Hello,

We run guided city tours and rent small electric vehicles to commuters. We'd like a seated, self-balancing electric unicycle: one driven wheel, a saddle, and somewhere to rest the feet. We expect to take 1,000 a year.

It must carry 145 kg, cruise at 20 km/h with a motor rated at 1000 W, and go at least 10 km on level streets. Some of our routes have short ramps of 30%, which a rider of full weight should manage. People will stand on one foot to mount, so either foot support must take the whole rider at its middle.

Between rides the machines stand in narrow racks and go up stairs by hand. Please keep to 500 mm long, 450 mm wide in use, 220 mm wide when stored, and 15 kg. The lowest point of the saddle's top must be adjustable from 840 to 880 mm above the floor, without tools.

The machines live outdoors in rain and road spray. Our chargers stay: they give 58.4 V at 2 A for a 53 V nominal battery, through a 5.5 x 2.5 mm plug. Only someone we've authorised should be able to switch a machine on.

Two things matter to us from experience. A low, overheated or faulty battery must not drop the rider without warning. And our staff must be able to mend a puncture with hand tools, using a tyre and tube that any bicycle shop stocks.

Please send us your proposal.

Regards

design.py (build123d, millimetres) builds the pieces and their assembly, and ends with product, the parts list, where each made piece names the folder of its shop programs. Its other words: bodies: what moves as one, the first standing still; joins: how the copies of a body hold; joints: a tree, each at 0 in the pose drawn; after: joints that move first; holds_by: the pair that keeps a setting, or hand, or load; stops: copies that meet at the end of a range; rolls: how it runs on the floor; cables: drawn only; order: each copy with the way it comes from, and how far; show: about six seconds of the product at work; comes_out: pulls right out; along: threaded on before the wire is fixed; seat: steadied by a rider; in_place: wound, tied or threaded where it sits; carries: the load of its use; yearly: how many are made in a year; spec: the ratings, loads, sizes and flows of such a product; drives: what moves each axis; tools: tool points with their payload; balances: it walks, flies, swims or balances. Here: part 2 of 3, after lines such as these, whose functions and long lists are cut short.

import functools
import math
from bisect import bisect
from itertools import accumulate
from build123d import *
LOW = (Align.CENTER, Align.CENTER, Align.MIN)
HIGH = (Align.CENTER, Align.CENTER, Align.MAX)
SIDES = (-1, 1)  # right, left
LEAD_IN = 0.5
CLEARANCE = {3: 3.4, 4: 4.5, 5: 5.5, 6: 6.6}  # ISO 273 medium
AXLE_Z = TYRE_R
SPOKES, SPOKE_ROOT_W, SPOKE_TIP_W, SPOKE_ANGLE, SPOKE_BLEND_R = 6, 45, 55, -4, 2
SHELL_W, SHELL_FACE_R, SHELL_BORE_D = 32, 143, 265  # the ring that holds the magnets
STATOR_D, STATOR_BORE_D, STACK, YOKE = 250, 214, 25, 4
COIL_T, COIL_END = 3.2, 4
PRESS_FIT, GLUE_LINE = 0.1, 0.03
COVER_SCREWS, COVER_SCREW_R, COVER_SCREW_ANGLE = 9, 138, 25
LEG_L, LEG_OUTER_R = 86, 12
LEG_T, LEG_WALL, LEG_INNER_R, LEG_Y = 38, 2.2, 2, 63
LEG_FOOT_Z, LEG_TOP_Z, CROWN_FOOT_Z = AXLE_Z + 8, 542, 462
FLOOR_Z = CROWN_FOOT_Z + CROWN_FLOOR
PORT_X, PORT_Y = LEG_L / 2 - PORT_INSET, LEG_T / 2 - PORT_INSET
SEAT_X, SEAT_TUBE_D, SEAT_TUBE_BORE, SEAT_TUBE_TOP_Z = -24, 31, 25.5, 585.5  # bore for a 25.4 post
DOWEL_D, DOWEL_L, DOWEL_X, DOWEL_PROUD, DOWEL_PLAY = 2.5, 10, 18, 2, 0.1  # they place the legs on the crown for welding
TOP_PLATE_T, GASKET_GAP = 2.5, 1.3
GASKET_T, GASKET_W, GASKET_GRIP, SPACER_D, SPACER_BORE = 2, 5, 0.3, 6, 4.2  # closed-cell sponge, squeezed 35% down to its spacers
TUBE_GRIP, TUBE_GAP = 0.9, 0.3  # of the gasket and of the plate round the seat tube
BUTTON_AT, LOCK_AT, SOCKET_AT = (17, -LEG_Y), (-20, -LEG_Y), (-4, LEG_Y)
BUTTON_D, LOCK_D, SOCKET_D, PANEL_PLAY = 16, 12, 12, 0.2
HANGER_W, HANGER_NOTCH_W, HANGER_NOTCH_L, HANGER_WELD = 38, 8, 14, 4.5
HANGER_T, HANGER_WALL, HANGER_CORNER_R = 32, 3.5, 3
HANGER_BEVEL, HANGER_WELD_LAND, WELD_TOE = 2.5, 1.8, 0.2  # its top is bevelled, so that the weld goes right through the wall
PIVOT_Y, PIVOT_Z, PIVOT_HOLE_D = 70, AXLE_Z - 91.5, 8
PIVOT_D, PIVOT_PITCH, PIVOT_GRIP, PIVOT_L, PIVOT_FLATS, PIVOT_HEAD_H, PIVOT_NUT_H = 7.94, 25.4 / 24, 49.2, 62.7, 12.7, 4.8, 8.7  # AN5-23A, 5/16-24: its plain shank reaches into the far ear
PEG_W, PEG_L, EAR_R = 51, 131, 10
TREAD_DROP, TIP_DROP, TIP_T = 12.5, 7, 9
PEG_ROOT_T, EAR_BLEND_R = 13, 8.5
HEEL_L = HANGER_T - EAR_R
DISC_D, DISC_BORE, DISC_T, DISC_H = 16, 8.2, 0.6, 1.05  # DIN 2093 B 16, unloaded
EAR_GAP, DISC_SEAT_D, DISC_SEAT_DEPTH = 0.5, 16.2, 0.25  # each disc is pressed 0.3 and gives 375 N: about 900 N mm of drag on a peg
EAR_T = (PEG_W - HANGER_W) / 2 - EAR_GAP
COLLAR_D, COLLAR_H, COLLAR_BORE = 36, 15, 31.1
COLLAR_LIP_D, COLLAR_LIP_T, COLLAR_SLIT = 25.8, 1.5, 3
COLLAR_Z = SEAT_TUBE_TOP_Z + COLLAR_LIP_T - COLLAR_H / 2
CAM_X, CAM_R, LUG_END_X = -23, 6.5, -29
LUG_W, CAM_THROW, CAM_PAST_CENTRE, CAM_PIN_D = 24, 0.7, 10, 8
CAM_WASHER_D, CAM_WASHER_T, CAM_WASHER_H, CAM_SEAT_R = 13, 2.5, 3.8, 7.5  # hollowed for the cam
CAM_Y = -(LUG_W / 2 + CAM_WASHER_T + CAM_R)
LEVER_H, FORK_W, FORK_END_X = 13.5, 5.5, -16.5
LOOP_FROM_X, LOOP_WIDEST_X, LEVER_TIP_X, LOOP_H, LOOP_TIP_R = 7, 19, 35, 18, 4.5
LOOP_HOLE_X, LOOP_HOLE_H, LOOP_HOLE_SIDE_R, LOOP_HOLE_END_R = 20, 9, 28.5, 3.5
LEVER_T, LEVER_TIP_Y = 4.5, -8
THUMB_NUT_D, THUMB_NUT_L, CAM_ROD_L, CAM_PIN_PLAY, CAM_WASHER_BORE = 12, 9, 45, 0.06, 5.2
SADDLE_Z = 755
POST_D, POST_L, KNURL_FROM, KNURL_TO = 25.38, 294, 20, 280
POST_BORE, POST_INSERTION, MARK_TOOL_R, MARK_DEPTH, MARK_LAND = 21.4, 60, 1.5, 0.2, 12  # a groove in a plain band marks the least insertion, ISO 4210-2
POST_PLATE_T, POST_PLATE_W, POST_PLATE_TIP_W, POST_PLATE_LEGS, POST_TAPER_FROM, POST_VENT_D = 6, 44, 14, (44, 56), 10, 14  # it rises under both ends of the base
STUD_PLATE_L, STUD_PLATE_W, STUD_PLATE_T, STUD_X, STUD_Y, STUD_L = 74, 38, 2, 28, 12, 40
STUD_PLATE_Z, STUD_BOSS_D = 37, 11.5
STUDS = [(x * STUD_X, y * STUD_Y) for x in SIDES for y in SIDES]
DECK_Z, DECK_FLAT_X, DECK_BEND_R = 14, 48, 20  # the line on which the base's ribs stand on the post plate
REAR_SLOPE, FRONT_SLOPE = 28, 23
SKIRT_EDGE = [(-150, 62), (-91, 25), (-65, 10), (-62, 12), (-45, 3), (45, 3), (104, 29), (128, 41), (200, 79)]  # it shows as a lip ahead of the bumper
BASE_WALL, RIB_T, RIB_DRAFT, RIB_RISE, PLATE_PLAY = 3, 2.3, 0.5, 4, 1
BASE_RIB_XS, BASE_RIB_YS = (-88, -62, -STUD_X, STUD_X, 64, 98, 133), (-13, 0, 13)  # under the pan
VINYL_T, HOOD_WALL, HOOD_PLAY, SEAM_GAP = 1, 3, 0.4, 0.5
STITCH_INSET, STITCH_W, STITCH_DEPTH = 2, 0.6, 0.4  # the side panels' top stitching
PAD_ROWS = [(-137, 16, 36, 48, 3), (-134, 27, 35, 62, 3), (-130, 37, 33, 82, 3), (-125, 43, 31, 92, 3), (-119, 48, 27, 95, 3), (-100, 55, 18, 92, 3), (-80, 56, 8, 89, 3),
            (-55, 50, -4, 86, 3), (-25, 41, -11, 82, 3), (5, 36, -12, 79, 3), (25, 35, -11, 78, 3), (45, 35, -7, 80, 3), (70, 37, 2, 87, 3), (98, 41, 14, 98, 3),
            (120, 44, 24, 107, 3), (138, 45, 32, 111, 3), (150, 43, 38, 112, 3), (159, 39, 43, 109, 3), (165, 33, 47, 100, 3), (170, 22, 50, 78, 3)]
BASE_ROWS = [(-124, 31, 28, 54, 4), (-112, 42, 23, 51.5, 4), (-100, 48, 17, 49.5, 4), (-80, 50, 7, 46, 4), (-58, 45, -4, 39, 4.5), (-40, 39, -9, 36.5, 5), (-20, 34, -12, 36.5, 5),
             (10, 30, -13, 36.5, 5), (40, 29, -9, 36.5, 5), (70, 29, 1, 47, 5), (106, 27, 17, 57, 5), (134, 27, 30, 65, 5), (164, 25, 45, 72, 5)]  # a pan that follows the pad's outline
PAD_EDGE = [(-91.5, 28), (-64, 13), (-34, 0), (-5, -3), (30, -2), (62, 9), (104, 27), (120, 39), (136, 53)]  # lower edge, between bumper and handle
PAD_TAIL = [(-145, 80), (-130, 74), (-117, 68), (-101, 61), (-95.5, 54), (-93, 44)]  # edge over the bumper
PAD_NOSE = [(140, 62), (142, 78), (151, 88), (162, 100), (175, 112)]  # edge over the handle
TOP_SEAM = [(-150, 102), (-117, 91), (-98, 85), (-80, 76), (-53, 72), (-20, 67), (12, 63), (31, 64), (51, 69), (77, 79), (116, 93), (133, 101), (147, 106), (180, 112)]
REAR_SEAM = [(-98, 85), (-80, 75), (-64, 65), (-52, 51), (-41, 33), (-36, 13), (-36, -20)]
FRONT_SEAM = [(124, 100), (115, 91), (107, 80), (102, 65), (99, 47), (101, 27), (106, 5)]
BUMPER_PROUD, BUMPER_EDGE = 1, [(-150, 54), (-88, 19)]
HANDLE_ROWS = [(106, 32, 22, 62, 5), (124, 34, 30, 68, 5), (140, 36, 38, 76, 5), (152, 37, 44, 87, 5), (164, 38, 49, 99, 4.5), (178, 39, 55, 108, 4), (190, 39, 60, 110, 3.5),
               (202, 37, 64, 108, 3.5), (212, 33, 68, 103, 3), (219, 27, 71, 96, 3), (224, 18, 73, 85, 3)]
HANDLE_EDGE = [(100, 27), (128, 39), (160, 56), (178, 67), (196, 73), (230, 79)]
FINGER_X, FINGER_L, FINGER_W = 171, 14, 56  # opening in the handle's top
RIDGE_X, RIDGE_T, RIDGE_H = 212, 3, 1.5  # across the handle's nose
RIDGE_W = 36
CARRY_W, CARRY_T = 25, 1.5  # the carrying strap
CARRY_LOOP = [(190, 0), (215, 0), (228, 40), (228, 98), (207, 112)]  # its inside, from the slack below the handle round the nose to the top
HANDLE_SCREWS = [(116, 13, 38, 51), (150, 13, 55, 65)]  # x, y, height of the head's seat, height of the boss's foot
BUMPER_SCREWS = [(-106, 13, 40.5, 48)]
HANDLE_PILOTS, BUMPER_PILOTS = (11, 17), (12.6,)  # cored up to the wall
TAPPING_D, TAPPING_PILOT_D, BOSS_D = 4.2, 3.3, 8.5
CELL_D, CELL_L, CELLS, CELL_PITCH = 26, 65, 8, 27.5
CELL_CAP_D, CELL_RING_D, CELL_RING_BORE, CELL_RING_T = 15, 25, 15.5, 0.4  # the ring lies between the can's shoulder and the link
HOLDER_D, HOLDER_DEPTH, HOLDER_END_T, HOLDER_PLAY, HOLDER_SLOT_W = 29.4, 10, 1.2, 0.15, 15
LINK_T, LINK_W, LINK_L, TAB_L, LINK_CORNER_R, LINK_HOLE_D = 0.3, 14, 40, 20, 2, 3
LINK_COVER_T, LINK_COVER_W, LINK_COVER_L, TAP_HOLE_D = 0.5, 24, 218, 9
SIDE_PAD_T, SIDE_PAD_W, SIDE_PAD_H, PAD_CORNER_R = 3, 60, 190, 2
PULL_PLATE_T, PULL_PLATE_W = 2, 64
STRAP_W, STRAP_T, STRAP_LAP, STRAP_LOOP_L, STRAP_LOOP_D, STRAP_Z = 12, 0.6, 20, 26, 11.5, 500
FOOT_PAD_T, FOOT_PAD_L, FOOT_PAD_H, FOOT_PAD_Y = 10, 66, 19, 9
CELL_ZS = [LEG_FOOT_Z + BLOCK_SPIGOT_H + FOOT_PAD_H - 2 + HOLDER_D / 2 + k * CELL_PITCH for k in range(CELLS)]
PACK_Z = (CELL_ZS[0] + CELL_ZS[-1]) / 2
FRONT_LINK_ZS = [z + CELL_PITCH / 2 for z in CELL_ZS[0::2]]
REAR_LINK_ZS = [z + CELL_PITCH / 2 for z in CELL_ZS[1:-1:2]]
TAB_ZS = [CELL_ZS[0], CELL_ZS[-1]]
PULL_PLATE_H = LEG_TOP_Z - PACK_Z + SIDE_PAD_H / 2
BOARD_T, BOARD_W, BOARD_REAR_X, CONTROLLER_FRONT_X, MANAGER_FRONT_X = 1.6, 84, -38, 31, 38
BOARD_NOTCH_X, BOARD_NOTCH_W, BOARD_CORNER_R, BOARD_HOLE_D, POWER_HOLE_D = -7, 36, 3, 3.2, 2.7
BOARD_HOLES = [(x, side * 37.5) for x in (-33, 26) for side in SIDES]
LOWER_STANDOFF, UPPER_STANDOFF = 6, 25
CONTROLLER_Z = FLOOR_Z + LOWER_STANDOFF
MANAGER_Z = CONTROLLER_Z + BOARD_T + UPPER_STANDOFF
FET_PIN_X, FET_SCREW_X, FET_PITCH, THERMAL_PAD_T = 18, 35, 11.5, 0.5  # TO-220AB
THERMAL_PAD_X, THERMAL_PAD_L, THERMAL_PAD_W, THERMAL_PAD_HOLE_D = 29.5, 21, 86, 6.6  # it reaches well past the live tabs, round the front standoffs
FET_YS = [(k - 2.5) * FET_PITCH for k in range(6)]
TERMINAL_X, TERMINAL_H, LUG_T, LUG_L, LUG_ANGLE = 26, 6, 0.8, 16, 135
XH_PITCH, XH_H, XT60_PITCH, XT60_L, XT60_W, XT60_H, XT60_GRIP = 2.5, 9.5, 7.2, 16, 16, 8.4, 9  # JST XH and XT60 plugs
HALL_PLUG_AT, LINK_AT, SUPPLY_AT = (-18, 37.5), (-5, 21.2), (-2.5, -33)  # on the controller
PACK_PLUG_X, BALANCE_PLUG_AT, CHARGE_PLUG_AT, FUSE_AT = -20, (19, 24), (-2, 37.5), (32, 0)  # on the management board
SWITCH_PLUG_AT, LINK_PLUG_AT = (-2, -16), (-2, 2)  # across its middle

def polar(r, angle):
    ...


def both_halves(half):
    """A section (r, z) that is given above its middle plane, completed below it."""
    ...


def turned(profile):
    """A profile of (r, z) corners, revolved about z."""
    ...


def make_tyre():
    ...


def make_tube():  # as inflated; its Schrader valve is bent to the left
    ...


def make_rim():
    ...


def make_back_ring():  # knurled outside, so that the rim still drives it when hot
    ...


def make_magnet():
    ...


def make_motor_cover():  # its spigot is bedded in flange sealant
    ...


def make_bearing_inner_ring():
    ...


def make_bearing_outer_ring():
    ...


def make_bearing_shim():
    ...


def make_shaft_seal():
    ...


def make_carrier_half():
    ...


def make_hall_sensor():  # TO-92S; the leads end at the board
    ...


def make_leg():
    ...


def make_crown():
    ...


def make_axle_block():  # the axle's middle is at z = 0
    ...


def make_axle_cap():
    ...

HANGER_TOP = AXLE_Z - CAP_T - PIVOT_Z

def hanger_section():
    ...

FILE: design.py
def make_hanger():  # the pivot is the x axis
    with BuildPart() as hanger:
        with BuildSketch(Plane.XY.offset(-TREAD_DROP)):
            add(hanger_section())
        extrude(amount=HANGER_TOP + TREAD_DROP)
        chamfer(hanger.faces().sort_by(Axis.Z)[-1].outer_wire().edges(), HANGER_BEVEL)
        with BuildSketch(Plane.YZ):  # rounded, so that the peg folds past it
            with Locations((0, EAR_R - TREAD_DROP)):
                Rectangle(EAR_R, EAR_R, align=(Align.MAX, Align.MAX))
                Circle(EAR_R, mode=Mode.SUBTRACT)
            Circle(PIVOT_HOLE_D / 2)
        extrude(amount=HANGER_W / 2, both=True, mode=Mode.SUBTRACT)
        with BuildSketch(Plane.XZ):
            with Locations((0, HANGER_TOP)):
                SlotOverall(2 * HANGER_NOTCH_L, HANGER_NOTCH_W, rotation=90)
        extrude(amount=EAR_R, mode=Mode.SUBTRACT)
        with GridLocations(HANGER_W, 1, 2, 1):  # seats for the disc springs
            Cylinder(DISC_SEAT_D / 2, 2 * DISC_SEAT_DEPTH, rotation=(0, 90, 0), mode=Mode.SUBTRACT)
    return hanger.part


def make_hanger_weld():  # it fills the bevel, and runs from the middle of the inner wall round to the notch
    with BuildPart() as hanger_top:
        with BuildSketch():
            RectangleRounded(HANGER_W, HANGER_T, HANGER_CORNER_R)
        extrude(amount=-2 * HANGER_WELD)
        chamfer(hanger_top.edges().group_by(Axis.Z)[-1], HANGER_BEVEL)
    with BuildPart() as bead:
        for z, beside, across_cap in ((0, HANGER_WELD, HANGER_WELD_LAND), (-HANGER_WELD, WELD_TOE, WELD_TOE)):
            with BuildSketch(Plane.XY.offset(z)):
                RectangleRounded(HANGER_W + 2 * beside, HANGER_T + 2 * across_cap, HANGER_CORNER_R + beside)
        loft()
        add(hanger_top.part, mode=Mode.SUBTRACT)
        with Locations((0, -HANGER_T / 2)):
            Box(HANGER_NOTCH_W, HANGER_T, HANGER_WELD, align=HIGH, mode=Mode.SUBTRACT)
        split(bisect_by=Plane.YZ)
    return bead.part


def make_second_hanger_weld():  # the same, the other way round
    with BuildPart() as bead:
        mirror(make_hanger_weld(), Plane.YZ)
    return bead.part


def peg_profile():
    """The peg from the front: heel, ear, tread and tip."""
    level = EAR_R + EAR_BLEND_R
    with BuildSketch() as profile:
        with BuildLine():
            ear = CenterArc((0, 0), EAR_R, 40, 140)
            Polyline(ear @ 0, (HEEL_L, -TREAD_DROP + 1.5), (HEEL_L, -TREAD_DROP - PEG_ROOT_T), (-level, -TREAD_DROP - PEG_ROOT_T), (-PEG_L, -TIP_DROP - TIP_T), (-PEG_L, -TIP_DROP), (-level - EAR_BLEND_R, -TREAD_DROP), (-level, -TREAD_DROP))
            RadiusArc((-level, -TREAD_DROP), (-EAR_R, EAR_BLEND_R - TREAD_DROP), -EAR_BLEND_R)
            Line((-EAR_R, EAR_BLEND_R - TREAD_DROP), ear @ 1)
        make_face()
        fillet(profile.vertices().group_by(Axis.X)[-1].sort_by(Axis.Y)[0], 6)
    return profile.sketch


def make_peg():
    with BuildPart() as peg:
        with BuildSketch(Plane.YZ):
            add(peg_profile())
            Circle(PIVOT_HOLE_D / 2, mode=Mode.SUBTRACT)
        extrude(amount=PEG_W / 2, both=True)
        with Locations((0, HEEL_L, -TREAD_DROP)):
            Box(PEG_W - 2 * EAR_T, HEEL_L + EAR_R + EAR_BLEND_R, 2 * TREAD_DROP, align=(Align.CENTER, Align.MAX, Align.MIN), mode=Mode.SUBTRACT)
    return peg.part


PLATE_SCREWS = [(x * PORT_X, y * (LEG_Y - PORT_Y)) for x in SIDES for y in SIDES]


def top_outline(screw_hole_d, tube_hole_d):
    with BuildSketch() as outline:
        RectangleRounded(LEG_L, 2 * LEG_Y + LEG_T, LEG_OUTER_R)
        with Locations(*PLATE_SCREWS):
            Circle(screw_hole_d / 2, mode=Mode.SUBTRACT)
        with Locations((SEAT_X, 0)):
            Circle(tube_hole_d / 2, mode=Mode.SUBTRACT)
    return outline.sketch


def make_top_plate():
    with BuildPart() as plate:
        with BuildSketch():
            add(top_outline(CLEARANCE[4], SEAT_TUBE_D + 2 * TUBE_GAP))
            for at, d in ((BUTTON_AT, BUTTON_D), (LOCK_AT, LOCK_D), (SOCKET_AT, SOCKET_D)):
                with Locations(at):
                    Circle((d + PANEL_PLAY) / 2, mode=Mode.SUBTRACT)
        extrude(amount=TOP_PLATE_T)
    return plate.part


def make_top_gasket():  # it hugs the seat tube and keeps the spacers
    with BuildPart() as gasket:
        with BuildSketch():
            add(top_outline(SPACER_D - GASKET_GRIP, SEAT_TUBE_D - 2 * TUBE_GRIP))
            with BuildSketch(mode=Mode.SUBTRACT):
                RectangleRounded(LEG_L - 2 * GASKET_W, 2 * LEG_Y + LEG_T - 2 * GASKET_W, LEG_OUTER_R - GASKET_W)
                with Locations(*PLATE_SCREWS):
                    Circle(SPACER_D, mode=Mode.SUBTRACT)
                with Locations((SEAT_X, 0)):
                    Circle(SEAT_TUBE_D / 2 + GASKET_W, mode=Mode.SUBTRACT)
        extrude(amount=GASKET_T)
    return gasket.part


def make_plate_spacer():
    with BuildPart() as spacer:
        Cylinder(SPACER_D / 2, GASKET_GAP, align=LOW)
        Cylinder(SPACER_BORE / 2, GASKET_GAP, align=LOW, mode=Mode.SUBTRACT)
    return spacer.part


# ---------------------------------------------------------------- collar, lever and post
def collar_outline():
    with BuildSketch() as outline:
        Circle(COLLAR_D / 2)
        RectangleRounded(-LUG_END_X, LUG_W, 1, align=(Align.MAX, Align.CENTER))
        fillet([v for v in outline.vertices() if LUG_END_X + 2 < v.X < -2], 4.5)
    return outline.sketch


def make_collar():
    with BuildPart() as collar:
        extrude(collar_outline(), amount=COLLAR_H / 2, both=True)
        with Locations((0, 0, COLLAR_H / 2 - COLLAR_LIP_T)):
            Cylinder(COLLAR_BORE / 2, COLLAR_H, align=HIGH, mode=Mode.SUBTRACT)
        Cylinder(COLLAR_LIP_D / 2, COLLAR_H, mode=Mode.SUBTRACT)
        Box(-LUG_END_X, COLLAR_SLIT, COLLAR_H, align=(Align.MAX, Align.CENTER, Align.CENTER), mode=Mode.SUBTRACT)
        with Locations((CAM_X, 0, 0)):
            Cylinder(CLEARANCE[5] / 2, LUG_W, rotation=(90, 0, 0), mode=Mode.SUBTRACT)
    return collar.part


CAM_PIN_AT = Vector(CAM_X, CAM_Y - CAM_THROW)
CAM_AT = CAM_PIN_AT + polar(CAM_THROW, 90 + CAM_PAST_CENTRE)  # shut, the cam's crest has passed the middle of its washer


def lever_plan():
    """The lever from above: the cam, and the arm that wraps the collar."""
    cam, touch = CAM_AT, polar(COLLAR_D / 2, -85)
    with BuildSketch() as plan:
        with BuildLine():
            inner = ThreePointArc(cam + (0, 2.5), touch, (LEVER_TIP_X, LEVER_TIP_Y))
            outer = ThreePointArc(cam + polar(CAM_R, -85), touch + polar(LEVER_T + 0.5, -85), (LEVER_TIP_X, LEVER_TIP_Y - LEVER_T + 0.5))
            Line(inner @ 0, outer @ 0)
            Line(inner @ 1, outer @ 1)
        make_face()
        with Locations(cam):
            Circle(CAM_R)
        fillet(plan.vertices().sort_by_distance(cam + polar(CAM_R, 30))[0], 3.5)
    return plan.sketch


def lever_side():
    """The lever from the right: a band that swells into the oval loop."""
    rise = LOOP_HOLE_SIDE_R - LOOP_HOLE_H / 2
    half = math.degrees(math.acos(rise / (LOOP_HOLE_SIDE_R - LOOP_HOLE_END_R)))
    with BuildSketch() as oval:
        with BuildLine():
            upper = CenterArc((LOOP_HOLE_X, -rise), LOOP_HOLE_SIDE_R, 90 - half, 2 * half)
            lower = CenterArc((LOOP_HOLE_X, rise), LOOP_HOLE_SIDE_R, 270 - half, 2 * half)
            TangentArc(upper @ 1, lower @ 0, tangent=upper % 1)
            TangentArc(lower @ 1, upper @ 0, tangent=lower % 1)
        make_face()
    with BuildSketch() as side:
        with BuildLine():
            tip = CenterArc((LEVER_TIP_X - LOOP_TIP_R, 0), LOOP_TIP_R, 0, 55)
            swell = ThreePointArc(tip @ 1, (LOOP_WIDEST_X, LOOP_H / 2), (LOOP_FROM_X, LEVER_H / 2))
            Polyline(swell @ 1, (CAM_X - 2 * CAM_R, LEVER_H / 2), (CAM_X - 2 * CAM_R, 0))
            mirror(about=Plane.XZ)
        make_face()
        add(oval.sketch, mode=Mode.SUBTRACT)
    return side.sketch


def make_lever():
    with BuildPart() as lever:
        extrude(lever_plan(), amount=LOOP_H, both=True)
        with BuildSketch(Plane.XZ):
            add(lever_side())
        extrude(amount=COLLAR_D, mode=Mode.INTERSECT)
        with Locations((FORK_END_X, CAM_Y)):
            Box(3 * CAM_R, 3 * CAM_R, FORK_W, align=(Align.MAX, Align.CENTER, Align.CENTER), mode=Mode.SUBTRACT)
        with Locations(CAM_PIN_AT):
            Cylinder(CAM_PIN_D / 2, LEVER_H, mode=Mode.SUBTRACT)
    return lever.part


def make_cam_pin():
    with BuildPart() as cam_pin:
        Cylinder((CAM_PIN_D - CAM_PIN_PLAY) / 2, LEVER_H)
        chamfer(cam_pin.edges().filter_by(GeomType.CIRCLE), LEAD_IN)
        Cylinder(2.5, CAM_PIN_D, rotation=(90, 0, 0), mode=Mode.SUBTRACT)  # M5
    return cam_pin.part


def make_cam_washer():
    with BuildPart() as washer:
        Cylinder(CAM_WASHER_D / 2, CAM_WASHER_H, align=LOW)
        Cylinder(CAM_WASHER_BORE / 2, CAM_WASHER_H, align=LOW, mode=Mode.SUBTRACT)
        with Locations((0, 0, CAM_WASHER_T + CAM_SEAT_R)):
            Cylinder(CAM_SEAT_R, 2 * CAM_WASHER_D, rotation=(90, 0, 0), mode=Mode.SUBTRACT)
    return washer.part


def make_thumb_nut():  # knurled
    with BuildPart() as nut:
        Cylinder(THUMB_NUT_D / 2, THUMB_NUT_L, align=LOW)
        chamfer(nut.edges().filter_by(GeomType.CIRCLE), LEAD_IN)
        Cylinder(2.5, THUMB_NUT_L, align=LOW, mode=Mode.SUBTRACT)  # M5
    return nut.part


def make_post():  # knurled between KNURL_FROM and KNURL_TO; POST_D is over the knurl's crests
    with BuildPart() as post:
        Cylinder(POST_D / 2, POST_L, align=LOW)
        chamfer(post.edges().sort_by(Axis.Z)[0], LEAD_IN)
        Cylinder(POST_BORE / 2, POST_L, align=LOW, mode=Mode.SUBTRACT)
        with Locations((0, 0, POST_INSERTION)):
            Torus(POST_D / 2 - MARK_DEPTH + MARK_TOOL_R, MARK_TOOL_R, mode=Mode.SUBTRACT)
    return post.part


# ---------------------------------------------------------------- saddle
def arch(x, half, foot, crown, n):
    """The section at x: a full arch on a flat foot, leaning in by the draft."""
    high, lean = crown - foot, math.tan(math.radians(2)) * (crown - foot)
    turns = [k * math.pi / 400 for k in range(401)]
    rise = [math.sin(t) ** (2 / n) if 0 < k < 400 else 0 for k, t in enumerate(turns)]
    fine = [Vector(x, (half - lean * r) * math.copysign(abs(math.cos(t)) ** (2 / n), math.cos(t)), foot + high * r) for t, r in zip(turns, rise)]
    run = [0, *accumulate((b - a).length for a, b in zip(fine, fine[1:]))]
    spots = [(bisect(run, s := run[-1] * k / 12) - 1, s) for k in range(1, 12)]
    points = [fine[0], *(fine[i] + (fine[i + 1] - fine[i]) * ((s - run[i]) / (run[i + 1] - run[i])) for i, s in spots), fine[-1]]
    ways = [Vector(0, -lean, way * high).normalized() * (run[-1] / 12) for way in (1, -1)]
    return Wire([Edge.make_spline(points, ways, parameters=list(range(13)), scale=False), Edge.make_line(fine[-1], fine[0])])


def even(rows, count=34):
    """Rows at even steps, on curves through the given ones that never overshoot them."""
    steps = [math.hypot(b[0] - a[0], max(abs(b[1] - a[1]), abs(b[3] - a[3]))) for a, b in zip(rows, rows[1:])]
    rates = [[(v - u) / h for u, v in zip(a, b)] for a, b, h in zip(rows, rows[1:], steps)]
    slopes = [rates[0], *([2 * p * q / (p + q) if p * q > 0 else 0 for p, q in zip(a, b)] for a, b in zip(rates, rates[1:])), rates[-1]]
    out = []
    for i in range(count):
        s, k = i * sum(steps) / (count - 1), 0
        while k < len(steps) - 1 and s > steps[k]:
            s, k = s - steps[k], k + 1
        t, h = s / steps[k], steps[k]
        out.append([(1 + 2 * t) * (1 - t) ** 2 * a + t * (1 - t) ** 2 * h * p + t * t * (3 - 2 * t) * b + t * t * (t - 1) * h * q for a, b, p, q in zip(rows[k], rows[k + 1], slopes[k], slopes[k + 1])])
    return out


def dome(rows, wall=0, count=34):
    """A smooth body through the rows; with a wall, the surface so far inside it."""
    rows, sections = even(rows, count), []
    for k, (x, half, foot, crown, n) in enumerate(rows):
        a, b = rows[max(k - 1, 0)], rows[min(k + 1, count - 1)]
        widen, climb = (b[1] - a[1]) / (b[0] - a[0]), (b[3] - a[3]) / (b[0] - a[0])
        shift = wall * math.sin(math.atan((widen + climb) / 2))
        sections.append(arch(x + shift, half - wall * math.hypot(1, widen) + widen * shift, foot - wall / 2, crown - wall * math.hypot(1, climb) + climb * shift, n))
    return Solid.make_loft(sections)


@functools.cache
def pad_body(wall=0):
    return dome(PAD_ROWS, wall)


def hood(rows, wall, count):
    """A dome with draft on both ends."""
    (x0, _, z0, *_), (x1, _, z1, *_), lean = rows[0], rows[-1], math.tan(math.radians(2))
    with BuildPart() as body:
        with BuildSketch(Plane.XZ):
            Polygon((x0 + wall - (z0 + 20) * lean + 0.3, -20), (x1 - wall + (z1 + 20) * lean - 0.3, -20), (x1 - wall - (120 - z1) * lean - 0.3, 120), (x0 + wall + (120 - z0) * lean + 0.3, 120), align=None)
        extrude(amount=60, both=True)
        add(dome(rows, wall, count), mode=Mode.INTERSECT)
    return body.part


@functools.cache
def handle_body(wall=0):
    return hood(HANDLE_ROWS, wall, 20)


@functools.cache
def pan_body(wall=0):
    return hood(BASE_ROWS, wall, 26)


def across(curves, to, width=200):
    """What lies between a chain of curves in the side view and the height 'to'."""
    with BuildPart() as slab:
        with BuildSketch(Plane.XZ):
            with BuildLine():
                for points in curves:
                    Spline(*points) if len(points) > 2 else Line(*points)
                first, last = curves[0][0], curves[-1][-1]
                Polyline(last, (last[0], to), (first[0], to), first)
            make_face()
        extrude(amount=width / 2, both=True)
    return slab.part


def pad_hem(inset=0):
    """The pad's lower edge in the side view; with an inset, the foam's, inside the cover's turned-under hem."""
    tail, edge, nose = ([(x - inset * x / 150, z + inset * 1.1) for x, z in points] for points in (PAD_TAIL, PAD_EDGE, PAD_NOSE))
    return [[(-220, tail[0][1]), tail[0]], tail, [tail[-1], edge[0]], edge, [edge[-1], *nose], [nose[-1], (250, nose[-1][1])]]


def deck_line(lift, reach=250):
    """The line of the post plate's top in the side view, raised by lift: flat over the post, rising to both ends."""
    rear, front = math.radians(REAR_SLOPE), math.radians(FRONT_SLOPE)
    x0, x1, z = -DECK_FLAT_X + lift * math.tan(rear / 2), DECK_FLAT_X - lift * math.tan(front / 2), DECK_Z + lift
    return [(-reach, z + (reach + x0) * math.tan(rear)), (x0, z), (x1, z), (reach, z + (reach - x1) * math.tan(front))]


def post_plate_room():
    """What the base's ribs leave free for the post plate and its nuts."""
    line, (rear, *_, front) = deck_line(0), post_plate_line(0)
    half, tip, taper = POST_PLATE_W / 2 + PLATE_PLAY, POST_PLATE_TIP_W / 2 + PLATE_PLAY, DECK_FLAT_X + POST_TAPER_FROM + 3
    with BuildPart() as room:
        with BuildSketch(Plane.XZ):
            with BuildLine():
                FilletPolyline(*line, radius=DECK_BEND_R)
                Polyline(line[-1], (line[-1][0], -10), (line[0][0], -10), line[0])
            make_face()
        extrude(amount=POST_PLATE_W, both=True)
        with BuildSketch(Plane.XY.offset(STUD_PLATE_Z + 10)):
            Polygon(*both_halves([(front.X + 4, tip), (taper, half), (-taper, half), (rear.X - 4, tip)]), align=None)
        extrude(amount=-STUD_PLATE_Z - 20, taper=-1, mode=Mode.INTERSECT)
    return room.part


def under_skirt(lift=0):
    edge = [(x, z + lift) for x, z in SKIRT_EDGE]
    return across(list(zip(edge, edge[1:])), -50)


def pin(d, low, high, draft=1):
    """A drafted round from low to high that is d across at its foot; a negative draft widens it upward."""
    return Solid.make_cone(d / 2, d / 2 - (high - low) * math.tan(math.radians(draft)), high - low, Plane.XY.offset(low))


def both_sides(screws):
    return [(x, side * y, seat, foot) for x, y, seat, foot in screws for side in SIDES]


def stud_plate_seat(grow, low, high):
    with BuildPart() as seat:
        with BuildSketch(Plane.XY.offset(low)):
            RectangleRounded(STUD_PLATE_L + 2 * grow, STUD_PLATE_W + 2 * grow, 6 + grow)
        extrude(amount=high - low, taper=2)
    return seat.part


@functools.cache
def base_body():
    """The base as its mould's upper half sees it: solid down to the skirt's edge, with wells for the bosses of handle and bumper."""
    with BuildPart() as body:
        add(pan_body())
        add(stud_plate_seat(1, STUD_PLATE_Z - 2 * BASE_WALL, STUD_PLATE_Z))
        add([Pos(x, y) * pin(BOSS_D + 2 * HOOD_PLAY, foot, foot + 15, -1) for x, y, seat, foot in both_sides(HANDLE_SCREWS + BUMPER_SCREWS)], mode=Mode.SUBTRACT)
        add(under_skirt(), mode=Mode.SUBTRACT)
    return body.part


def base_ribs():
    """Ribs along and across the pan, and the studs' bosses; they stand on the post plate."""
    with BuildPart() as ribs:
        for plane, places, top in ((Plane.XZ, BASE_RIB_XS, 64), (Plane.YZ, BASE_RIB_YS, 70)):
            with BuildSketch(plane):
                with Locations(*[(at, top) for at in places]):
                    Trapezoid(RIB_T + 0.3, top, 90 - RIB_DRAFT, rotation=180, align=(Align.CENTER, Align.MIN))
            extrude(amount=200, both=True)
        add([Pos(x, y) * pin(STUD_BOSS_D, DECK_Z, STUD_PLATE_Z, -1) for x, y in STUDS])
        add([under_skirt(RIB_RISE), post_plate_room()], mode=Mode.SUBTRACT)
        add([Pos(x, y) * pin(BOSS_D + 2, seat - 10, seat) for x, y, seat, foot in both_sides(HANDLE_SCREWS + BUMPER_SCREWS)], mode=Mode.SUBTRACT)  # room for the screws' heads
    return ribs.part


@functools.cache
def base_room():
    """The hollow under the pan, with ribs and screw posts left standing."""
    with BuildPart() as room:
        add(pan_body(BASE_WALL))
        add(base_ribs(), mode=Mode.SUBTRACT)
        for x, y, seat, foot in both_sides(HANDLE_SCREWS + BUMPER_SCREWS):
            add([Pos(x, y) * pin(BOSS_D + 0.5, seat, foot, -1), Pos(x, y) * pin(BOSS_D + 2 * BASE_WALL, foot - BASE_WALL, foot + 15, -1)], mode=Mode.SUBTRACT)
    return room.part


def base_holes():
    studs = [Pos(x, y) * pin(CLEARANCE[6] + 0.4, DECK_Z - 1, STUD_PLATE_Z, 0.5) for x, y in STUDS]
    return studs + [Pos(x, y) * pin(4.9, seat - 1, foot, 0.6) for x, y, seat, foot in both_sides(HANDLE_SCREWS + BUMPER_SCREWS)]


def make_saddle_base():
    with BuildPart() as base:
        add(base_body())
        add(base_room(), mode=Mode.SUBTRACT)
        add(base_holes(), mode=Mode.SUBTRACT)
    return base.part


def post_plate_line(depth):
    """The post plate in the side view, 'depth' under the deck: rear tip, two bends and front tip."""
    _, rear, front, _ = deck_line(-depth)
    legs = [length + depth * math.tan(math.radians(slope / 2)) for length, slope in zip(POST_PLATE_LEGS, (REAR_SLOPE, FRONT_SLOPE))]
    return Vector(rear) + polar(legs[0], 180 - REAR_SLOPE), rear, front, Vector(front) + polar(legs[1], FRONT_SLOPE)


def make_post_plate():
    with BuildPart() as plate:
        with BuildSketch(Plane.XZ):
            with BuildLine():
                for depth in (0, POST_PLATE_T):
                    FilletPolyline(*post_plate_line(depth), radius=DECK_BEND_R + depth)
                for end in (0, -1):
                    Line(post_plate_line(0)[end], post_plate_line(POST_PLATE_T)[end])
            make_face()
        extrude(amount=POST_PLATE_W / 2, both=True)
        for tip, angle, leg in zip(post_plate_line(0)[::3], (180 - REAR_SLOPE, FRONT_SLOPE), POST_PLATE_LEGS):  # the legs taper
            with BuildSketch(Plane((tip.X, 0, tip.Y), x_dir=Vector(1, 0, 0).rotate(Axis.Y, -angle), z_dir=Vector(0, 0, 1).rotate(Axis.Y, -angle))):
                Polygon((0, POST_PLATE_TIP_W / 2), (0, POST_PLATE_W / 2), (POST_TAPER_FROM - leg, POST_PLATE_W / 2), align=None)
                mirror(about=Plane.XZ)
            extrude(amount=POST_PLATE_T, both=True, mode=Mode.SUBTRACT)
        with GridLocations(2 * STUD_X, 2 * STUD_Y, 2, 2):
            Cylinder(CLEARANCE[6] / 2, DECK_Z, align=LOW, mode=Mode.SUBTRACT)
        Cylinder(POST_VENT_D / 2, DECK_Z, align=LOW, mode=Mode.SUBTRACT)  # lets the plating bath through
    return plate.part


def make_stud_plate():
    with BuildPart() as plate:
        with BuildSketch():
            RectangleRounded(STUD_PLATE_L, STUD_PLATE_W, 6)
            with GridLocations(2 * STUD_X, 2 * STUD_Y, 2, 2):
                Circle(3, mode=Mode.SUBTRACT)  # M6 clinch studs
        extrude(amount=STUD_PLATE_T)
    return plate.part


@functools.cache
def under_foam():
    """All that the foam lies on: the lower half of its mould."""
    with BuildPart() as under:
        add(across(pad_hem(VINYL_T), -50))
        add(pan_body())
        add(stud_plate_seat(1, STUD_PLATE_Z - 2 * BASE_WALL, STUD_PLATE_Z + STUD_PLATE_T))
        add(handle_body())
    return under.part


def make_saddle_foam():
    with BuildPart() as foam:
        add(pad_body(VINYL_T))
        add(under_foam(), mode=Mode.SUBTRACT)
    return foam.part


@functools.cache
def vinyl():
    """The sewn cover: over the foam, and turned under it as far as the base."""
    with BuildPart() as skin:
        add(pad_body() - across(pad_hem(), -50))
        add(pad_body(VINYL_T) - across(pad_hem(VINYL_T), -50), mode=Mode.SUBTRACT)
        add(pan_body(), mode=Mode.SUBTRACT)
        add(handle_body(), mode=Mode.SUBTRACT)
    return skin.part

def behind(seam, shift):
    """All that lies aft of an upright seam in the side view."""
    with BuildPart() as slab:
        with BuildSketch(Plane.XZ):
            with BuildLine():
                curve = Spline(*[(x + shift, z) for x, z in seam])
                Polyline(curve @ 1, ((curve @ 1).X, -40), (-200, -40), (-200, 150), ((curve @ 0).X, 150), curve @ 0)
            make_face()
        extrude(amount=100, both=True)
    return slab.part


@functools.cache
def vinyl_flanks():
    return vinyl() - across([TOP_SEAM], 200)


def make_top_panel():
    with BuildPart() as panel:
        add(vinyl())
        add(across([[(x, z + SEAM_GAP) for x, z in TOP_SEAM]], 200), mode=Mode.INTERSECT)
    return panel.part


def make_rear_panel():
    with BuildPart() as panel:
        add(vinyl_flanks())
        add(behind(REAR_SEAM, -SEAM_GAP), mode=Mode.INTERSECT)
    return panel.part


def make_front_panel():
    with BuildPart() as panel:
        add(vinyl_flanks())
        add(behind(FRONT_SEAM, SEAM_GAP), mode=Mode.SUBTRACT)
    return panel.part


def inside_seams(inset):
    """All that lies between the side panel's three seams, so far in from them."""
    with BuildPart() as field:
        add(behind(FRONT_SEAM, -inset))
        add([behind(REAR_SEAM, inset), across([[(x, z - inset) for x, z in TOP_SEAM]], 200, 250)], mode=Mode.SUBTRACT)
    return field.part


@functools.cache
def make_right_panel():
    with BuildPart() as panel:
        add(vinyl_flanks())
        add(behind(FRONT_SEAM, 0), mode=Mode.INTERSECT)
        add(behind(REAR_SEAM, 0), mode=Mode.SUBTRACT)
        split(bisect_by=Plane.XZ)
        add(inside_seams(STITCH_INSET) - inside_seams(STITCH_INSET + STITCH_W) - pad_body(STITCH_DEPTH), mode=Mode.SUBTRACT)
    return panel.part


def make_left_panel():
    with BuildPart() as panel:
        mirror(make_right_panel(), Plane.XZ)
    return panel.part


def hood_bosses(screws, top):
    return [Pos(x, y) * pin(BOSS_D, foot, top, -1) for x, y, seat, foot in both_sides(screws)]


def hood_pilots(screws, depths):
    return [Pos(x, side * y) * pin(TAPPING_PILOT_D + 0.15, foot, foot + depth, 0.7) for (x, y, seat, foot), depth in zip(screws, depths) for side in SIDES]


def finger_opening():
    with BuildPart() as opening:
        with BuildSketch(Plane.XY.offset(80)):
            with Locations((FINGER_X, 0)):
                RectangleRounded(FINGER_L, FINGER_W, 5)
        extrude(amount=35, taper=-2)
    return opening.part


def handle_ridge():
    with BuildPart() as ridge:
        with BuildSketch(Plane.XY.offset(98)):
            with Locations((RIDGE_X, 0)):
                SlotOverall(RIDGE_W, RIDGE_T, rotation=90)
        extrude(amount=10, taper=3)
        add(handle_body(-RIDGE_H), mode=Mode.INTERSECT)
    return ridge.part


@functools.cache
def handle_room():
    with BuildPart() as room:
        add(handle_body(HOOD_WALL))
        add(pan_body(-HOOD_PLAY))
        add(hood_bosses(HANDLE_SCREWS, 100), mode=Mode.SUBTRACT)
    return room.part


def make_handle():
    with BuildPart() as handle:
        add([handle_body(), handle_ridge()])
        add(handle_room(), mode=Mode.SUBTRACT)
        add(across([HANDLE_EDGE], -50), mode=Mode.SUBTRACT)
        add(finger_opening(), mode=Mode.SUBTRACT)
        add(hood_pilots(HANDLE_SCREWS, HANDLE_PILOTS), mode=Mode.SUBTRACT)
    return handle.part


def make_carry_strap():  # it lies against the drafted front wall of the finger opening, and goes round the handle's nose
    wall = [(FINGER_X + FINGER_L / 2 + (z - 80) * math.tan(math.radians(2)), z) for z in (112, 40)]
    with BuildPart() as strap:
        with BuildSketch(Plane.XZ):
            Polygon(*wall, *CARRY_LOOP, align=None)
            offset(amount=CARRY_T)
            Polygon(*wall, *CARRY_LOOP, align=None, mode=Mode.SUBTRACT)
            with Locations((202.5, -1)):  # slide
                Rectangle(20, 4)
        extrude(amount=CARRY_W / 2, both=True)
    return strap.part


def under_tail(wall):
    """The room under the pad's tail, a wall's thickness in from its edge."""
    tail = [(x - wall * k / (len(PAD_TAIL) - 1), z - wall * 1.1) for k, (x, z) in enumerate(PAD_TAIL)]
    return across([tail, [tail[-1], (PAD_EDGE[0][0] - wall, 10)]], 0)


@functools.cache
def bumper_body():
    with BuildPart() as body:
        add(pad_body(-BUMPER_PROUD))
        add(under_tail(0.3), mode=Mode.INTERSECT)
    return body.part


@functools.cache
def bumper_room():
    with BuildPart() as room:
        add(pad_body(HOOD_WALL - BUMPER_PROUD))
        add(under_tail(HOOD_WALL), mode=Mode.INTERSECT)
        add(pan_body(-HOOD_PLAY))
        add(hood_bosses(BUMPER_SCREWS, 80), mode=Mode.SUBTRACT)
    return room.part


def make_bumper():
    with BuildPart() as bumper:
        add(bumper_body())
        add(bumper_room(), mode=Mode.SUBTRACT)
        add(across([BUMPER_EDGE], -50), mode=Mode.SUBTRACT)
        add(hood_pilots(BUMPER_SCREWS, BUMPER_PILOTS), mode=Mode.SUBTRACT)
    return bumper.part


# ---------------------------------------------------------------- half packs
def make_cell():  # 26650, its plus end at +z, where the cap stands proud of the can's shoulder
    with BuildPart() as cell:
        with Locations((0, 0, -CELL_L / 2)):
            Cylinder(CELL_D / 2, CELL_L - CELL_RING_T, align=LOW)
        chamfer(cell.edges().filter_by(GeomType.CIRCLE), LEAD_IN)
        with Locations((0, 0, CELL_L / 2)):
            Cylinder(9, 3 * CELL_RING_T, mode=Mode.SUBTRACT)
            Cylinder(CELL_CAP_D / 2, 3 * CELL_RING_T, align=HIGH)
    return cell.part


def make_cell_ring():
    with BuildPart() as ring:
        Cylinder(CELL_RING_D / 2, CELL_RING_T, align=HIGH)
        Cylinder(CELL_RING_BORE / 2, CELL_RING_T, align=HIGH, mode=Mode.SUBTRACT)
    return ring.part


def holder_places():
    return [Pos(z - PACK_Z, 0) for z in CELL_ZS]


def holder_body():
    with BuildPart() as body:
        add([place * pin(HOLDER_D, -HOLDER_END_T, HOLDER_DEPTH, 1) for place in holder_places()])
    return body.part


def holder_sockets():
    return [place * pin(CELL_D + HOLDER_PLAY, 0, HOLDER_DEPTH, -1) for place in holder_places()]


def holder_slot():
    """The channel in the end wall in which the links lie."""
    with BuildPart() as slot:
        Box(CELLS * CELL_PITCH + HOLDER_D, HOLDER_SLOT_W, HOLDER_END_T, align=HIGH)
    return slot.part


def make_cell_holder():
    with BuildPart() as holder:
        add(holder_body())
        add([*holder_sockets(), holder_slot()], mode=Mode.SUBTRACT)
    return holder.part


def strip(length):
    with BuildPart() as link:
        with BuildSketch():
            RectangleRounded(length, LINK_W, LINK_CORNER_R)
            Circle(LINK_HOLE_D / 2, mode=Mode.SUBTRACT)
        extrude(amount=LINK_T)
    return link.part


def make_cell_link():
    return strip(LINK_L)


def make_end_tab():
    return strip(TAB_L)


def pad(length, width, thickness, corner_r=PAD_CORNER_R):
    with BuildPart() as foam:
        with BuildSketch():
            RectangleRounded(length, width, corner_r)
        extrude(amount=thickness)
    return foam.part


def link_cover(heights):
    """Shuts the holder's channel over the links; each lead passes through its own hole, and is potted there in silicone."""
    with BuildPart() as cover:
        add(pad(LINK_COVER_L, LINK_COVER_W, LINK_COVER_T))
        with Locations(*[(z - PACK_Z, 0) for z in heights]):
            Cylinder(TAP_HOLE_D / 2, LINK_COVER_T, align=LOW, mode=Mode.SUBTRACT)
    return cover.part


def make_front_link_cover():
    return link_cover(FRONT_LINK_ZS)


def make_rear_link_cover():
    return link_cover(REAR_LINK_ZS + TAB_ZS)


def make_side_pad():
    return pad(SIDE_PAD_W, SIDE_PAD_H, SIDE_PAD_T)


def make_pull_plate():  # insulates the half pack, holds it down under the top plate and pulls it out
    return pad(PULL_PLATE_W, PULL_PLATE_H, PULL_PLATE_T)


def make_pull_strap():  # a loop for a finger; its tail lies on the pull plate
    r = STRAP_LOOP_D / 2
    with BuildPart() as strap:
        with BuildSketch(Plane.YZ):
            for inset, mode in ((0, Mode.ADD), (STRAP_T, Mode.SUBTRACT)):
                with Locations((r, STRAP_LOOP_L / 2)):
                    SlotOverall(STRAP_LOOP_L - 2 * inset, STRAP_LOOP_D - 2 * inset, rotation=90, mode=mode)
            with Locations((0, r)):
                Rectangle(2 * STRAP_T, STRAP_LAP + r, align=(Align.MIN, Align.MAX))
        extrude(amount=STRAP_W / 2, both=True)
    return strap.part


def make_foot_pad():
    return pad(FOOT_PAD_L, FOOT_PAD_H, FOOT_PAD_T)


def make_thermistor():  # bedded on the top cell
    with BuildPart() as bead:
        with Locations((0, 0, CELL_D / 2 + 2)):
            Box(10, 4, 3, align=HIGH)
        Cylinder(CELL_D / 2 + GLUE_LINE, 10, rotation=(0, 90, 0), mode=Mode.SUBTRACT)
    return bead.part


# ---------------------------------------------------------------- boards and what stands on them
def board_outline(front_x):
    """A board that lies in the crown, notched round the seat tube."""
    with BuildSketch() as outline:
        Polygon(*both_halves([(BOARD_NOTCH_X, BOARD_NOTCH_W / 2), (BOARD_REAR_X, BOARD_NOTCH_W / 2), (BOARD_REAR_X, BOARD_W / 2), (front_x, BOARD_W / 2)])[::-1], align=None)
        fillet(outline.vertices(), BOARD_CORNER_R)
        with Locations(*BOARD_HOLES):
            Circle(BOARD_HOLE_D / 2, mode=Mode.SUBTRACT)
    return outline.sketch


def make_controller_board():
    with BuildPart() as board:
        extrude(board_outline(CONTROLLER_FRONT_X), amount=BOARD_T, dir=(0, 0, 1))
        with Locations(SUPPLY_AT), GridLocations(XT60_PITCH, 1, 2, 1):
            Cylinder(POWER_HOLE_D / 2, BOARD_T, align=LOW, mode=Mode.SUBTRACT)
    return board.part


XT60_PIN_Y = BOARD_W / 2 + 2 - XT60_L
XT60_PINS = [(PACK_PLUG_X, -XT60_PIN_Y), (PACK_PLUG_X, XT60_PIN_Y), (SUPPLY_AT[0], -XT60_PIN_Y)]


def make_management_board():
    with BuildPart() as board:
        extrude(board_outline(MANAGER_FRONT_X), amount=BOARD_T, dir=(0, 0, 1))
        with Locations(*XT60_PINS), GridLocations(XT60_PITCH, 1, 2, 1):
            Cylinder(POWER_HOLE_D / 2, BOARD_T, align=LOW, mode=Mode.SUBTRACT)
        with Locations(FUSE_AT), GridLocations(3.4, 9.9, 2, 2):
            Cylinder(0.9, BOARD_T, align=LOW, mode=Mode.SUBTRACT)
    return board.part


FET_TAB_T, FET_HOLE_D, BUSH_T, PAD_SQUEEZE = 1.3, 3.7, 1.3, 0.08


def make_transistor():  # TO-220AB on its back, the screw at the origin, its leads bent up to the board
    reach, rise = FET_SCREW_X - FET_PIN_X, LOWER_STANDOFF - THERMAL_PAD_T + PAD_SQUEEZE
    with BuildPart() as fet:
        with BuildSketch(Plane.XZ):
            Polygon((-12.6, 0), (3.3, 0), (3.3, FET_TAB_T), (-3.4, FET_TAB_T), (-3.4, 4.6), (-12.6, 4.6), align=None)
        extrude(amount=5.1, both=True)
        Cylinder(FET_HOLE_D / 2, FET_TAB_T, align=LOW, mode=Mode.SUBTRACT)
        for y in (-2.54, 0, 2.54):
            with BuildSketch(Plane.XZ.offset(y)):
                Polygon((-reach - 0.25, 2.5), (-12, 2.5), (-12, 3), (-reach + 0.25, 3), (-reach + 0.25, rise), (-reach - 0.25, rise), align=None)
            extrude(amount=0.4, both=True)
            with Locations((-reach, y, rise)):  # solder fillet
                Cone(0.5, 1, 0.7, align=HIGH)
    return fet.part


def make_transistor_bush():  # keeps the screw off the live tab
    with BuildPart() as bush:
        Cylinder(3, BUSH_T, align=LOW)
        Cylinder(FET_HOLE_D / 2 - 0.05, FET_TAB_T, align=HIGH)
        Cylinder(1.52, BUSH_T + FET_TAB_T, mode=Mode.SUBTRACT)
    return bush.part


def make_thermal_pad():
    with BuildPart() as thermal_pad:
        with BuildSketch():
            with Locations((THERMAL_PAD_X, 0)):
                RectangleRounded(THERMAL_PAD_L, THERMAL_PAD_W, 1)
            with Locations(*[(FET_SCREW_X, y) for y in FET_YS]):
                Circle(1.5, mode=Mode.SUBTRACT)
            with Locations(*BOARD_HOLES[2:]):
                Circle(THERMAL_PAD_HOLE_D / 2, mode=Mode.SUBTRACT)
        extrude(amount=THERMAL_PAD_T)
    return thermal_pad.part


def make_phase_terminal():  # solder-down M4 terminal
    with BuildPart() as terminal:
        Cylinder(4, TERMINAL_H, align=LOW)
        Cylinder(2, TERMINAL_H, align=LOW, mode=Mode.SUBTRACT)
    return terminal.part


def make_ring_lug():  # M4, 2.5 mm2
    with BuildPart() as lug:
        with BuildSketch():
            Circle(4)
            Rectangle(LUG_L / 2, 3.6, align=(Align.MIN, Align.CENTER))
            Circle(2.15, mode=Mode.SUBTRACT)
        extrude(amount=LUG_T)
        with BuildSketch(Plane.YZ.offset(LUG_L)):
            with Locations((0, 2)):
                Circle(2.4)
        extrude(amount=-LUG_L / 2 - 1)
    return lug.part


def xh_socket(ways):
    length = (ways + 1) * XH_PITCH
    with BuildPart() as socket:
        Box(length, 5.8, 7, align=LOW)
        with Locations((0, 0, 2)):
            Box(length - 1.6, 4.2, 5, align=LOW, mode=Mode.SUBTRACT)
        with Locations(*[(side * (ways - 1) * XH_PITCH / 2, -2.5, 3) for side in SIDES]):  # keyways
            Box(1.2, 1, 4, align=LOW, mode=Mode.SUBTRACT)
    return socket.part


def xh_plug(ways):
    with BuildPart() as plug:
        with Locations((0, 0, 2)):
            Box((ways + 1) * XH_PITCH - 1.56, 4.24, XH_H - 2, align=LOW)
        with Locations(*[(side * (ways - 1) * XH_PITCH / 2, -2.4, 3.2) for side in SIDES]):  # keys
            Box(1, 0.8, XH_H - 3.2, align=LOW)
    return plug.part


def xt60_shape(inset):
    """The XT60's keyed section: two corners are cut off."""
    w, h = XT60_W / 2 - inset, XT60_H / 2 - inset
    return [(x, XT60_H / 2 + z) for x, z in ((-w, -h), (w - 2.4, -h), (w, 2.4 - h), (w, h - 2.4), (w - 2.4, h), (-w, h))]


def make_power_socket():  # XT60PW; its mouth is at y = 0 and faces -y
    with BuildPart() as socket:
        with BuildSketch(Plane.XZ):
            Polygon(*xt60_shape(0), align=None)
        extrude(amount=-XT60_L)
        with BuildSketch(Plane.XZ):
            Polygon(*xt60_shape(0.9), align=None)
        extrude(amount=-7, mode=Mode.SUBTRACT)
    return socket.part


def make_power_plug():
    with BuildPart() as plug:
        with BuildSketch(Plane.XZ):
            Polygon(*xt60_shape(0), align=None)
        extrude(amount=XT60_GRIP)
        with BuildSketch(Plane.XZ):
            Polygon(*xt60_shape(0.88), align=None)
        extrude(amount=-7)
    return plug.part


def make_fuse_holder():  # for a mini blade fuse
    with BuildPart() as holder:
        Box(6.8, 16, 7.4, align=LOW)
        with Locations((0, 0, 1)), GridLocations(1, 8.1, 1, 2):
            Box(0.8, 2.8, 6.4, align=LOW, mode=Mode.SUBTRACT)
    return holder.part


def make_fuse():  # ISO 8820-3 mini blade
    with BuildPart() as fuse:
        with Locations((0, 0, 7.4)):
            Box(3.8, 10.9, 8.8, align=LOW)
        with Locations((0, 0, 1)), GridLocations(1, 8.1, 1, 2):
            Box(0.83, 2.8, 6.4, align=LOW)
    return fuse.part


# ---------------------------------------------------------------- panel parts; the plate's top is z = 0
BUTTON_TABS, BUTTON_DEPTH = [(-4, 0), (0, 0), (4, 0), (0, -4), (0, 4)], 33
LOCK_TABS, LOCK_DEPTH = [(0, -2.5), (0, 2.5)], 22
SOCKET_TABS, SOCKET_DEPTH = [(-3, 0), (3, 0)], 18


def panel_body(d, head_d, head_h, head_chamfer, depth, tabs):
    with BuildPart() as body:
        Cylinder(head_d / 2, head_h, align=LOW)
        chamfer(body.edges().sort_by(Axis.Z)[-1], head_h * 0.6, head_chamfer)
        Cylinder(d / 2, 11, align=HIGH)
        Cylinder(d / 2 - 1, depth - 5, align=HIGH)
        with Locations(*[(x, y, -depth) for x, y in tabs]):
            Box(0.5, 2.8, 5, align=LOW)
    return body.part


def make_button_body():
    with BuildPart() as body:
        add(panel_body(BUTTON_D, 18, 2, 1.2, BUTTON_DEPTH, BUTTON_TABS))
        with Locations((0, 0, -3)):
            Cylinder(6.1, 5, align=LOW, mode=Mode.SUBTRACT)
    return body.part


def make_button():
    with BuildPart() as button:
        with Locations((0, 0, -0.5)):
            Cylinder(6, 4.8, align=LOW)
        fillet(button.edges().sort_by(Axis.Z)[-1], 0.5)
    return button.part


def make_lock_body():
    with BuildPart() as body:
        add(panel_body(LOCK_D, 14, 4, 1.5, LOCK_DEPTH, LOCK_TABS))
        with Locations((0, 0, -8)):
            Cylinder(4.05, 12, align=LOW, mode=Mode.SUBTRACT)
    return body.part


def make_lock_barrel():
    with BuildPart() as barrel:
        with Locations((0, 0, -8)):
            Cylinder(4, 12, align=LOW)
        with Locations((0, 0, -6)):  # keyway
            Box(4.5, 1.4, 10, align=LOW, mode=Mode.SUBTRACT)
    return barrel.part


def make_charge_socket():  # for a 5.5 x 2.5 plug
    with BuildPart() as body:
        add(panel_body(SOCKET_D, 14, 1.2, 0.5, SOCKET_DEPTH, SOCKET_TABS))
        with Locations((0, 0, -9)):
            Cylinder(2.9, 11, align=LOW, mode=Mode.SUBTRACT)
        with Locations((0, 0, -9)):
            Cylinder(1.25, 6, align=LOW)
    return body.part


def make_socket_cap():  # a rubber bung with a pull ring
    with BuildPart() as cap:
        with Locations((0, 0, 1.2)):
            Cylinder(7, 1.5, align=LOW)
            Cylinder(3.2, 4, align=HIGH)
        with BuildSketch(Plane.XZ):
            with Locations((0, 8)):
                Circle(3)
            with Locations((0, 4)):
                Rectangle(2.4, 4)
            with Locations((0, 8)):
                Circle(1.9, mode=Mode.SUBTRACT)
        extrude(amount=0.8, both=True)
    return cap.part


# ---------------------------------------------------------------- standard fasteners
def shank(d, length):
    with BuildPart() as rod:
        Cylinder(d / 2, length, align=HIGH)
        chamfer(rod.edges().sort_by(Axis.Z)[0], min(0.12 * d, 0.6))
    return rod.part


def hexagon(flats, low, high, bore=0):
    with BuildPart() as prism:
        with BuildSketch(Plane.XY.offset(low)):
            RegularPolygon(flats / 2, 6, major_radius=False)
            if bore:
                Circle(bore / 2, mode=Mode.SUBTRACT)
        extrude(amount=high - low)
    return prism.part


def cap_screw(d, length):  # ISO 4762
    head_d, key = {3: (5.5, 2.5), 4: (7, 3), 5: (8.5, 4)}[d]
    with BuildPart() as screw:
        Cylinder(head_d / 2, d, align=LOW)
        chamfer(screw.edges().sort_by(Axis.Z)[-1], d / 10)
        add(shank(d, length))
        add(hexagon(key, 0.45 * d, d), mode=Mode.SUBTRACT)
    return screw.part


def button_screw(length):  # ISO 7380 M4
    with BuildPart() as screw:
        add(turned([(0, 0), (3.8, 0), (3.8, 0.35), (3.4, 0.9), (2.6, 1.6), (1.6, 2.2), (0, 2.2)]))
        add(shank(4, length))
        add(hexagon(2.5, 0.9, 2.2), mode=Mode.SUBTRACT)
    return screw.part


def tapping_screw(length):  # ISO 7049 ST4.2
    with BuildPart() as screw:
        add(turned([(0, -length), (0.4, -length), (TAPPING_D / 2, 3.4 - length), (TAPPING_D / 2, 0), (4, 0), (4, 2), (2.6, 3.5), (0, 3.5)]))
        with Locations((0, 0, 3.5)), PolarLocations(0, 2, angular_range=180):
            Box(4.4, 0.9, 2, align=HIGH, mode=Mode.SUBTRACT)
    return screw.part


def make_pivot_bolt():
    flat, corner = PIVOT_FLATS / 2, PIVOT_FLATS * 0.585
    with BuildPart() as bolt:
        add(hexagon(PIVOT_FLATS, 0, PIVOT_HEAD_H))
        add(turned([(0, 0), (flat, 0), (corner, 0.6), (corner, PIVOT_HEAD_H - 0.6), (flat, PIVOT_HEAD_H), (0, PIVOT_HEAD_H)]), mode=Mode.INTERSECT)
        add(shank(PIVOT_D, PIVOT_L))
    return bolt.part


def lock_nut(d, flats, steel, height):  # with a nylon insert
    with BuildPart() as nut:
        add(hexagon(flats, 0, height, d))
        add(turned([(0, 0), (flats / 2, 0), (flats * 0.585, d / 10), (flats * 0.585, steel - d / 10), (flats * 0.47, steel), (flats * 0.4, height), (0, height)]), mode=Mode.INTERSECT)
    return nut.part


def make_dowel():  # ISO 2338
    with BuildPart() as dowel:
        Cylinder(DOWEL_D / 2, DOWEL_L, align=LOW)
        chamfer(dowel.edges().filter_by(GeomType.CIRCLE), DOWEL_D / 10)
    return dowel.part


def make_stud():  # self-clinching, M6
    return turned([(0, 0), (3, 0), (3, STUD_L - 0.6), (2.4, STUD_L), (0, STUD_L)])


def make_disc_spring():
    return turned([(DISC_D / 2, 0), (DISC_D / 2, DISC_T), (DISC_BORE / 2, DISC_H), (DISC_BORE / 2, DISC_H - DISC_T)])


def standoff(length, stud):  # M3, male and female
    with BuildPart() as post:
        add(hexagon(5.5, 0, length))
        add(shank(3, stud))
        with Locations((0, 0, length)):
            Cylinder(1.5, 5, align=HIGH, mode=Mode.SUBTRACT)
    return post.part


def panel_nut(d):
    return hexagon(d + 2, -TOP_PLATE_T - 3, -TOP_PLATE_T, d)


# ---------------------------------------------------------------- places
AXLE = Pos(0, 0, AXLE_Z) * Rot(90, 0, 0)
WHEEL = AXLE * Rot(0, 0, SPOKE_ANGLE)
FLIPS = [Rot(0, 0, 0), Rot(180, 0, 0)]  # right, left, about a line square to the axle
TURNS = [Rot(0, 0, 0), Rot(0, 0, 180)]  # right, left, about the upright
COVERS = [WHEEL * Rot(0, 0, COVER_SCREW_ANGLE) * flip * Pos(0, 0, SHELL_W / 2) for flip in FLIPS]
CLAMPS = [turn * Pos(0, -LEG_Y, AXLE_Z) for turn in TURNS]
PIVOTS = [turn * Pos(0, -PIVOT_Y, PIVOT_Z) for turn in TURNS]
HANGER_TOPS = [place * Pos(0, HANGER_T / 2 - EAR_R, HANGER_TOP) for place in PIVOTS]
COLLAR = Pos(SEAT_X, 0, COLLAR_Z)
SADDLE = Pos(SEAT_X, 0, SADDLE_Z)
FORWARD, AFT, LEFTWARD, RIGHTWARD, DOWNWARD = Rot(0, 90, 0), Rot(0, -90, 0), Rot(-90, 0, 0), Rot(90, 0, 0), Rot(180, 0, 0)
COIL_FACE_Y = STACK / 2 + COIL_END
CONTROLLER_TOP, MANAGER_TOP = CONTROLLER_Z + BOARD_T, MANAGER_Z + BOARD_T
FET_Z = FLOOR_Z + THERMAL_PAD_T - PAD_SQUEEZE
POST_FOOT = DECK_Z - POST_PLATE_T - POST_L
CELL_PLACES = [Pos(0, side * LEG_Y, z) * (AFT if k % 2 else FORWARD) for side in SIDES for k, z in enumerate(CELL_ZS)]
SWITCH_PLUG, LINK_PLUG = (Pos(*at, MANAGER_TOP) * Rot(0, 0, 90) for at in (SWITCH_PLUG_AT, LINK_PLUG_AT))
POWER_PLUGS = [Pos(PACK_PLUG_X, -BOARD_W / 2 - 2, MANAGER_TOP), Pos(PACK_PLUG_X, BOARD_W / 2 + 2, MANAGER_TOP) * TURNS[1], Pos(SUPPLY_AT[0], -BOARD_W / 2 - 2, MANAGER_TOP)]
BALANCE_PLUGS = [Pos(BALANCE_PLUG_AT[0], side * BALANCE_PLUG_AT[1], MANAGER_TOP) for side in SIDES]


def on_cell_end(end, side, z):
    """A place on the front (1) or rear (-1) ends of a half pack's cells, facing away from them."""
    return Pos(end * CELL_L / 2, side * LEG_Y, z) * Rot(0, end * 90, 0)


if __name__ == "__main__":
    tyre, tube, rim, back_ring, magnet, motor_cover = make_tyre(), make_tube(), make_rim(), make_back_ring(), make_magnet(), make_motor_cover()
    inner_ring, outer_ring, shaft_seal, carrier_half, hall_sensor = make_bearing_inner_ring(), make_bearing_outer_ring(), make_shaft_seal(), make_carrier_half(), make_hall_sensor()
    leg, axle_block, axle_cap, hanger, peg, pivot_bolt, disc_spring = make_leg(), make_axle_block(), make_axle_cap(), make_hanger(), make_peg(), make_pivot_bolt(), make_disc_spring()
    cell, cell_holder, cell_link, end_tab, side_pad, foot_pad, thermistor = make_cell(), make_cell_holder(), make_cell_link(), make_end_tab(), make_side_pad(), make_foot_pad(), make_thermistor()
    transistor, phase_terminal, ring_lug, power_socket, power_plug = make_transistor(), make_phase_terminal(), make_ring_lug(), make_power_socket(), make_power_plug()
    cover_screw, clamp_screw, plate_screw, board_screw, lug_screw = cap_screw(4, 12), cap_screw(5, 20), button_screw(12), cap_screw(3, 6), cap_screw(4, 6)
    short_standoff, long_standoff, balance_socket, balance_plug = standoff(LOWER_STANDOFF, 4.5), standoff(UPPER_STANDOFF, 6), xh_socket(9), xh_plug(9)
    pivot_nut, saddle_nut, stud, long_screw, short_screw = lock_nut(PIVOT_D, PIVOT_FLATS, 6.4, PIVOT_NUT_H), lock_nut(6, 10, 5.2, 7), make_stud(), tapping_screw(22), tapping_screw(19)
    dowel, hanger_weld, second_hanger_weld, bearing_shim, cell_ring, transistor_bush = make_dowel(), make_hanger_weld(), make_second_hanger_weld(), make_bearing_shim(), make_cell_ring(), make_transistor_bush()

    assembly = Compound(children=[
        Pos(0, 0, CROWN_FOOT_Z) * make_crown(),  # Crown-1
        *[turn * Pos(0, -LEG_Y, LEG_FOOT_Z) * leg for turn in TURNS],  # Leg
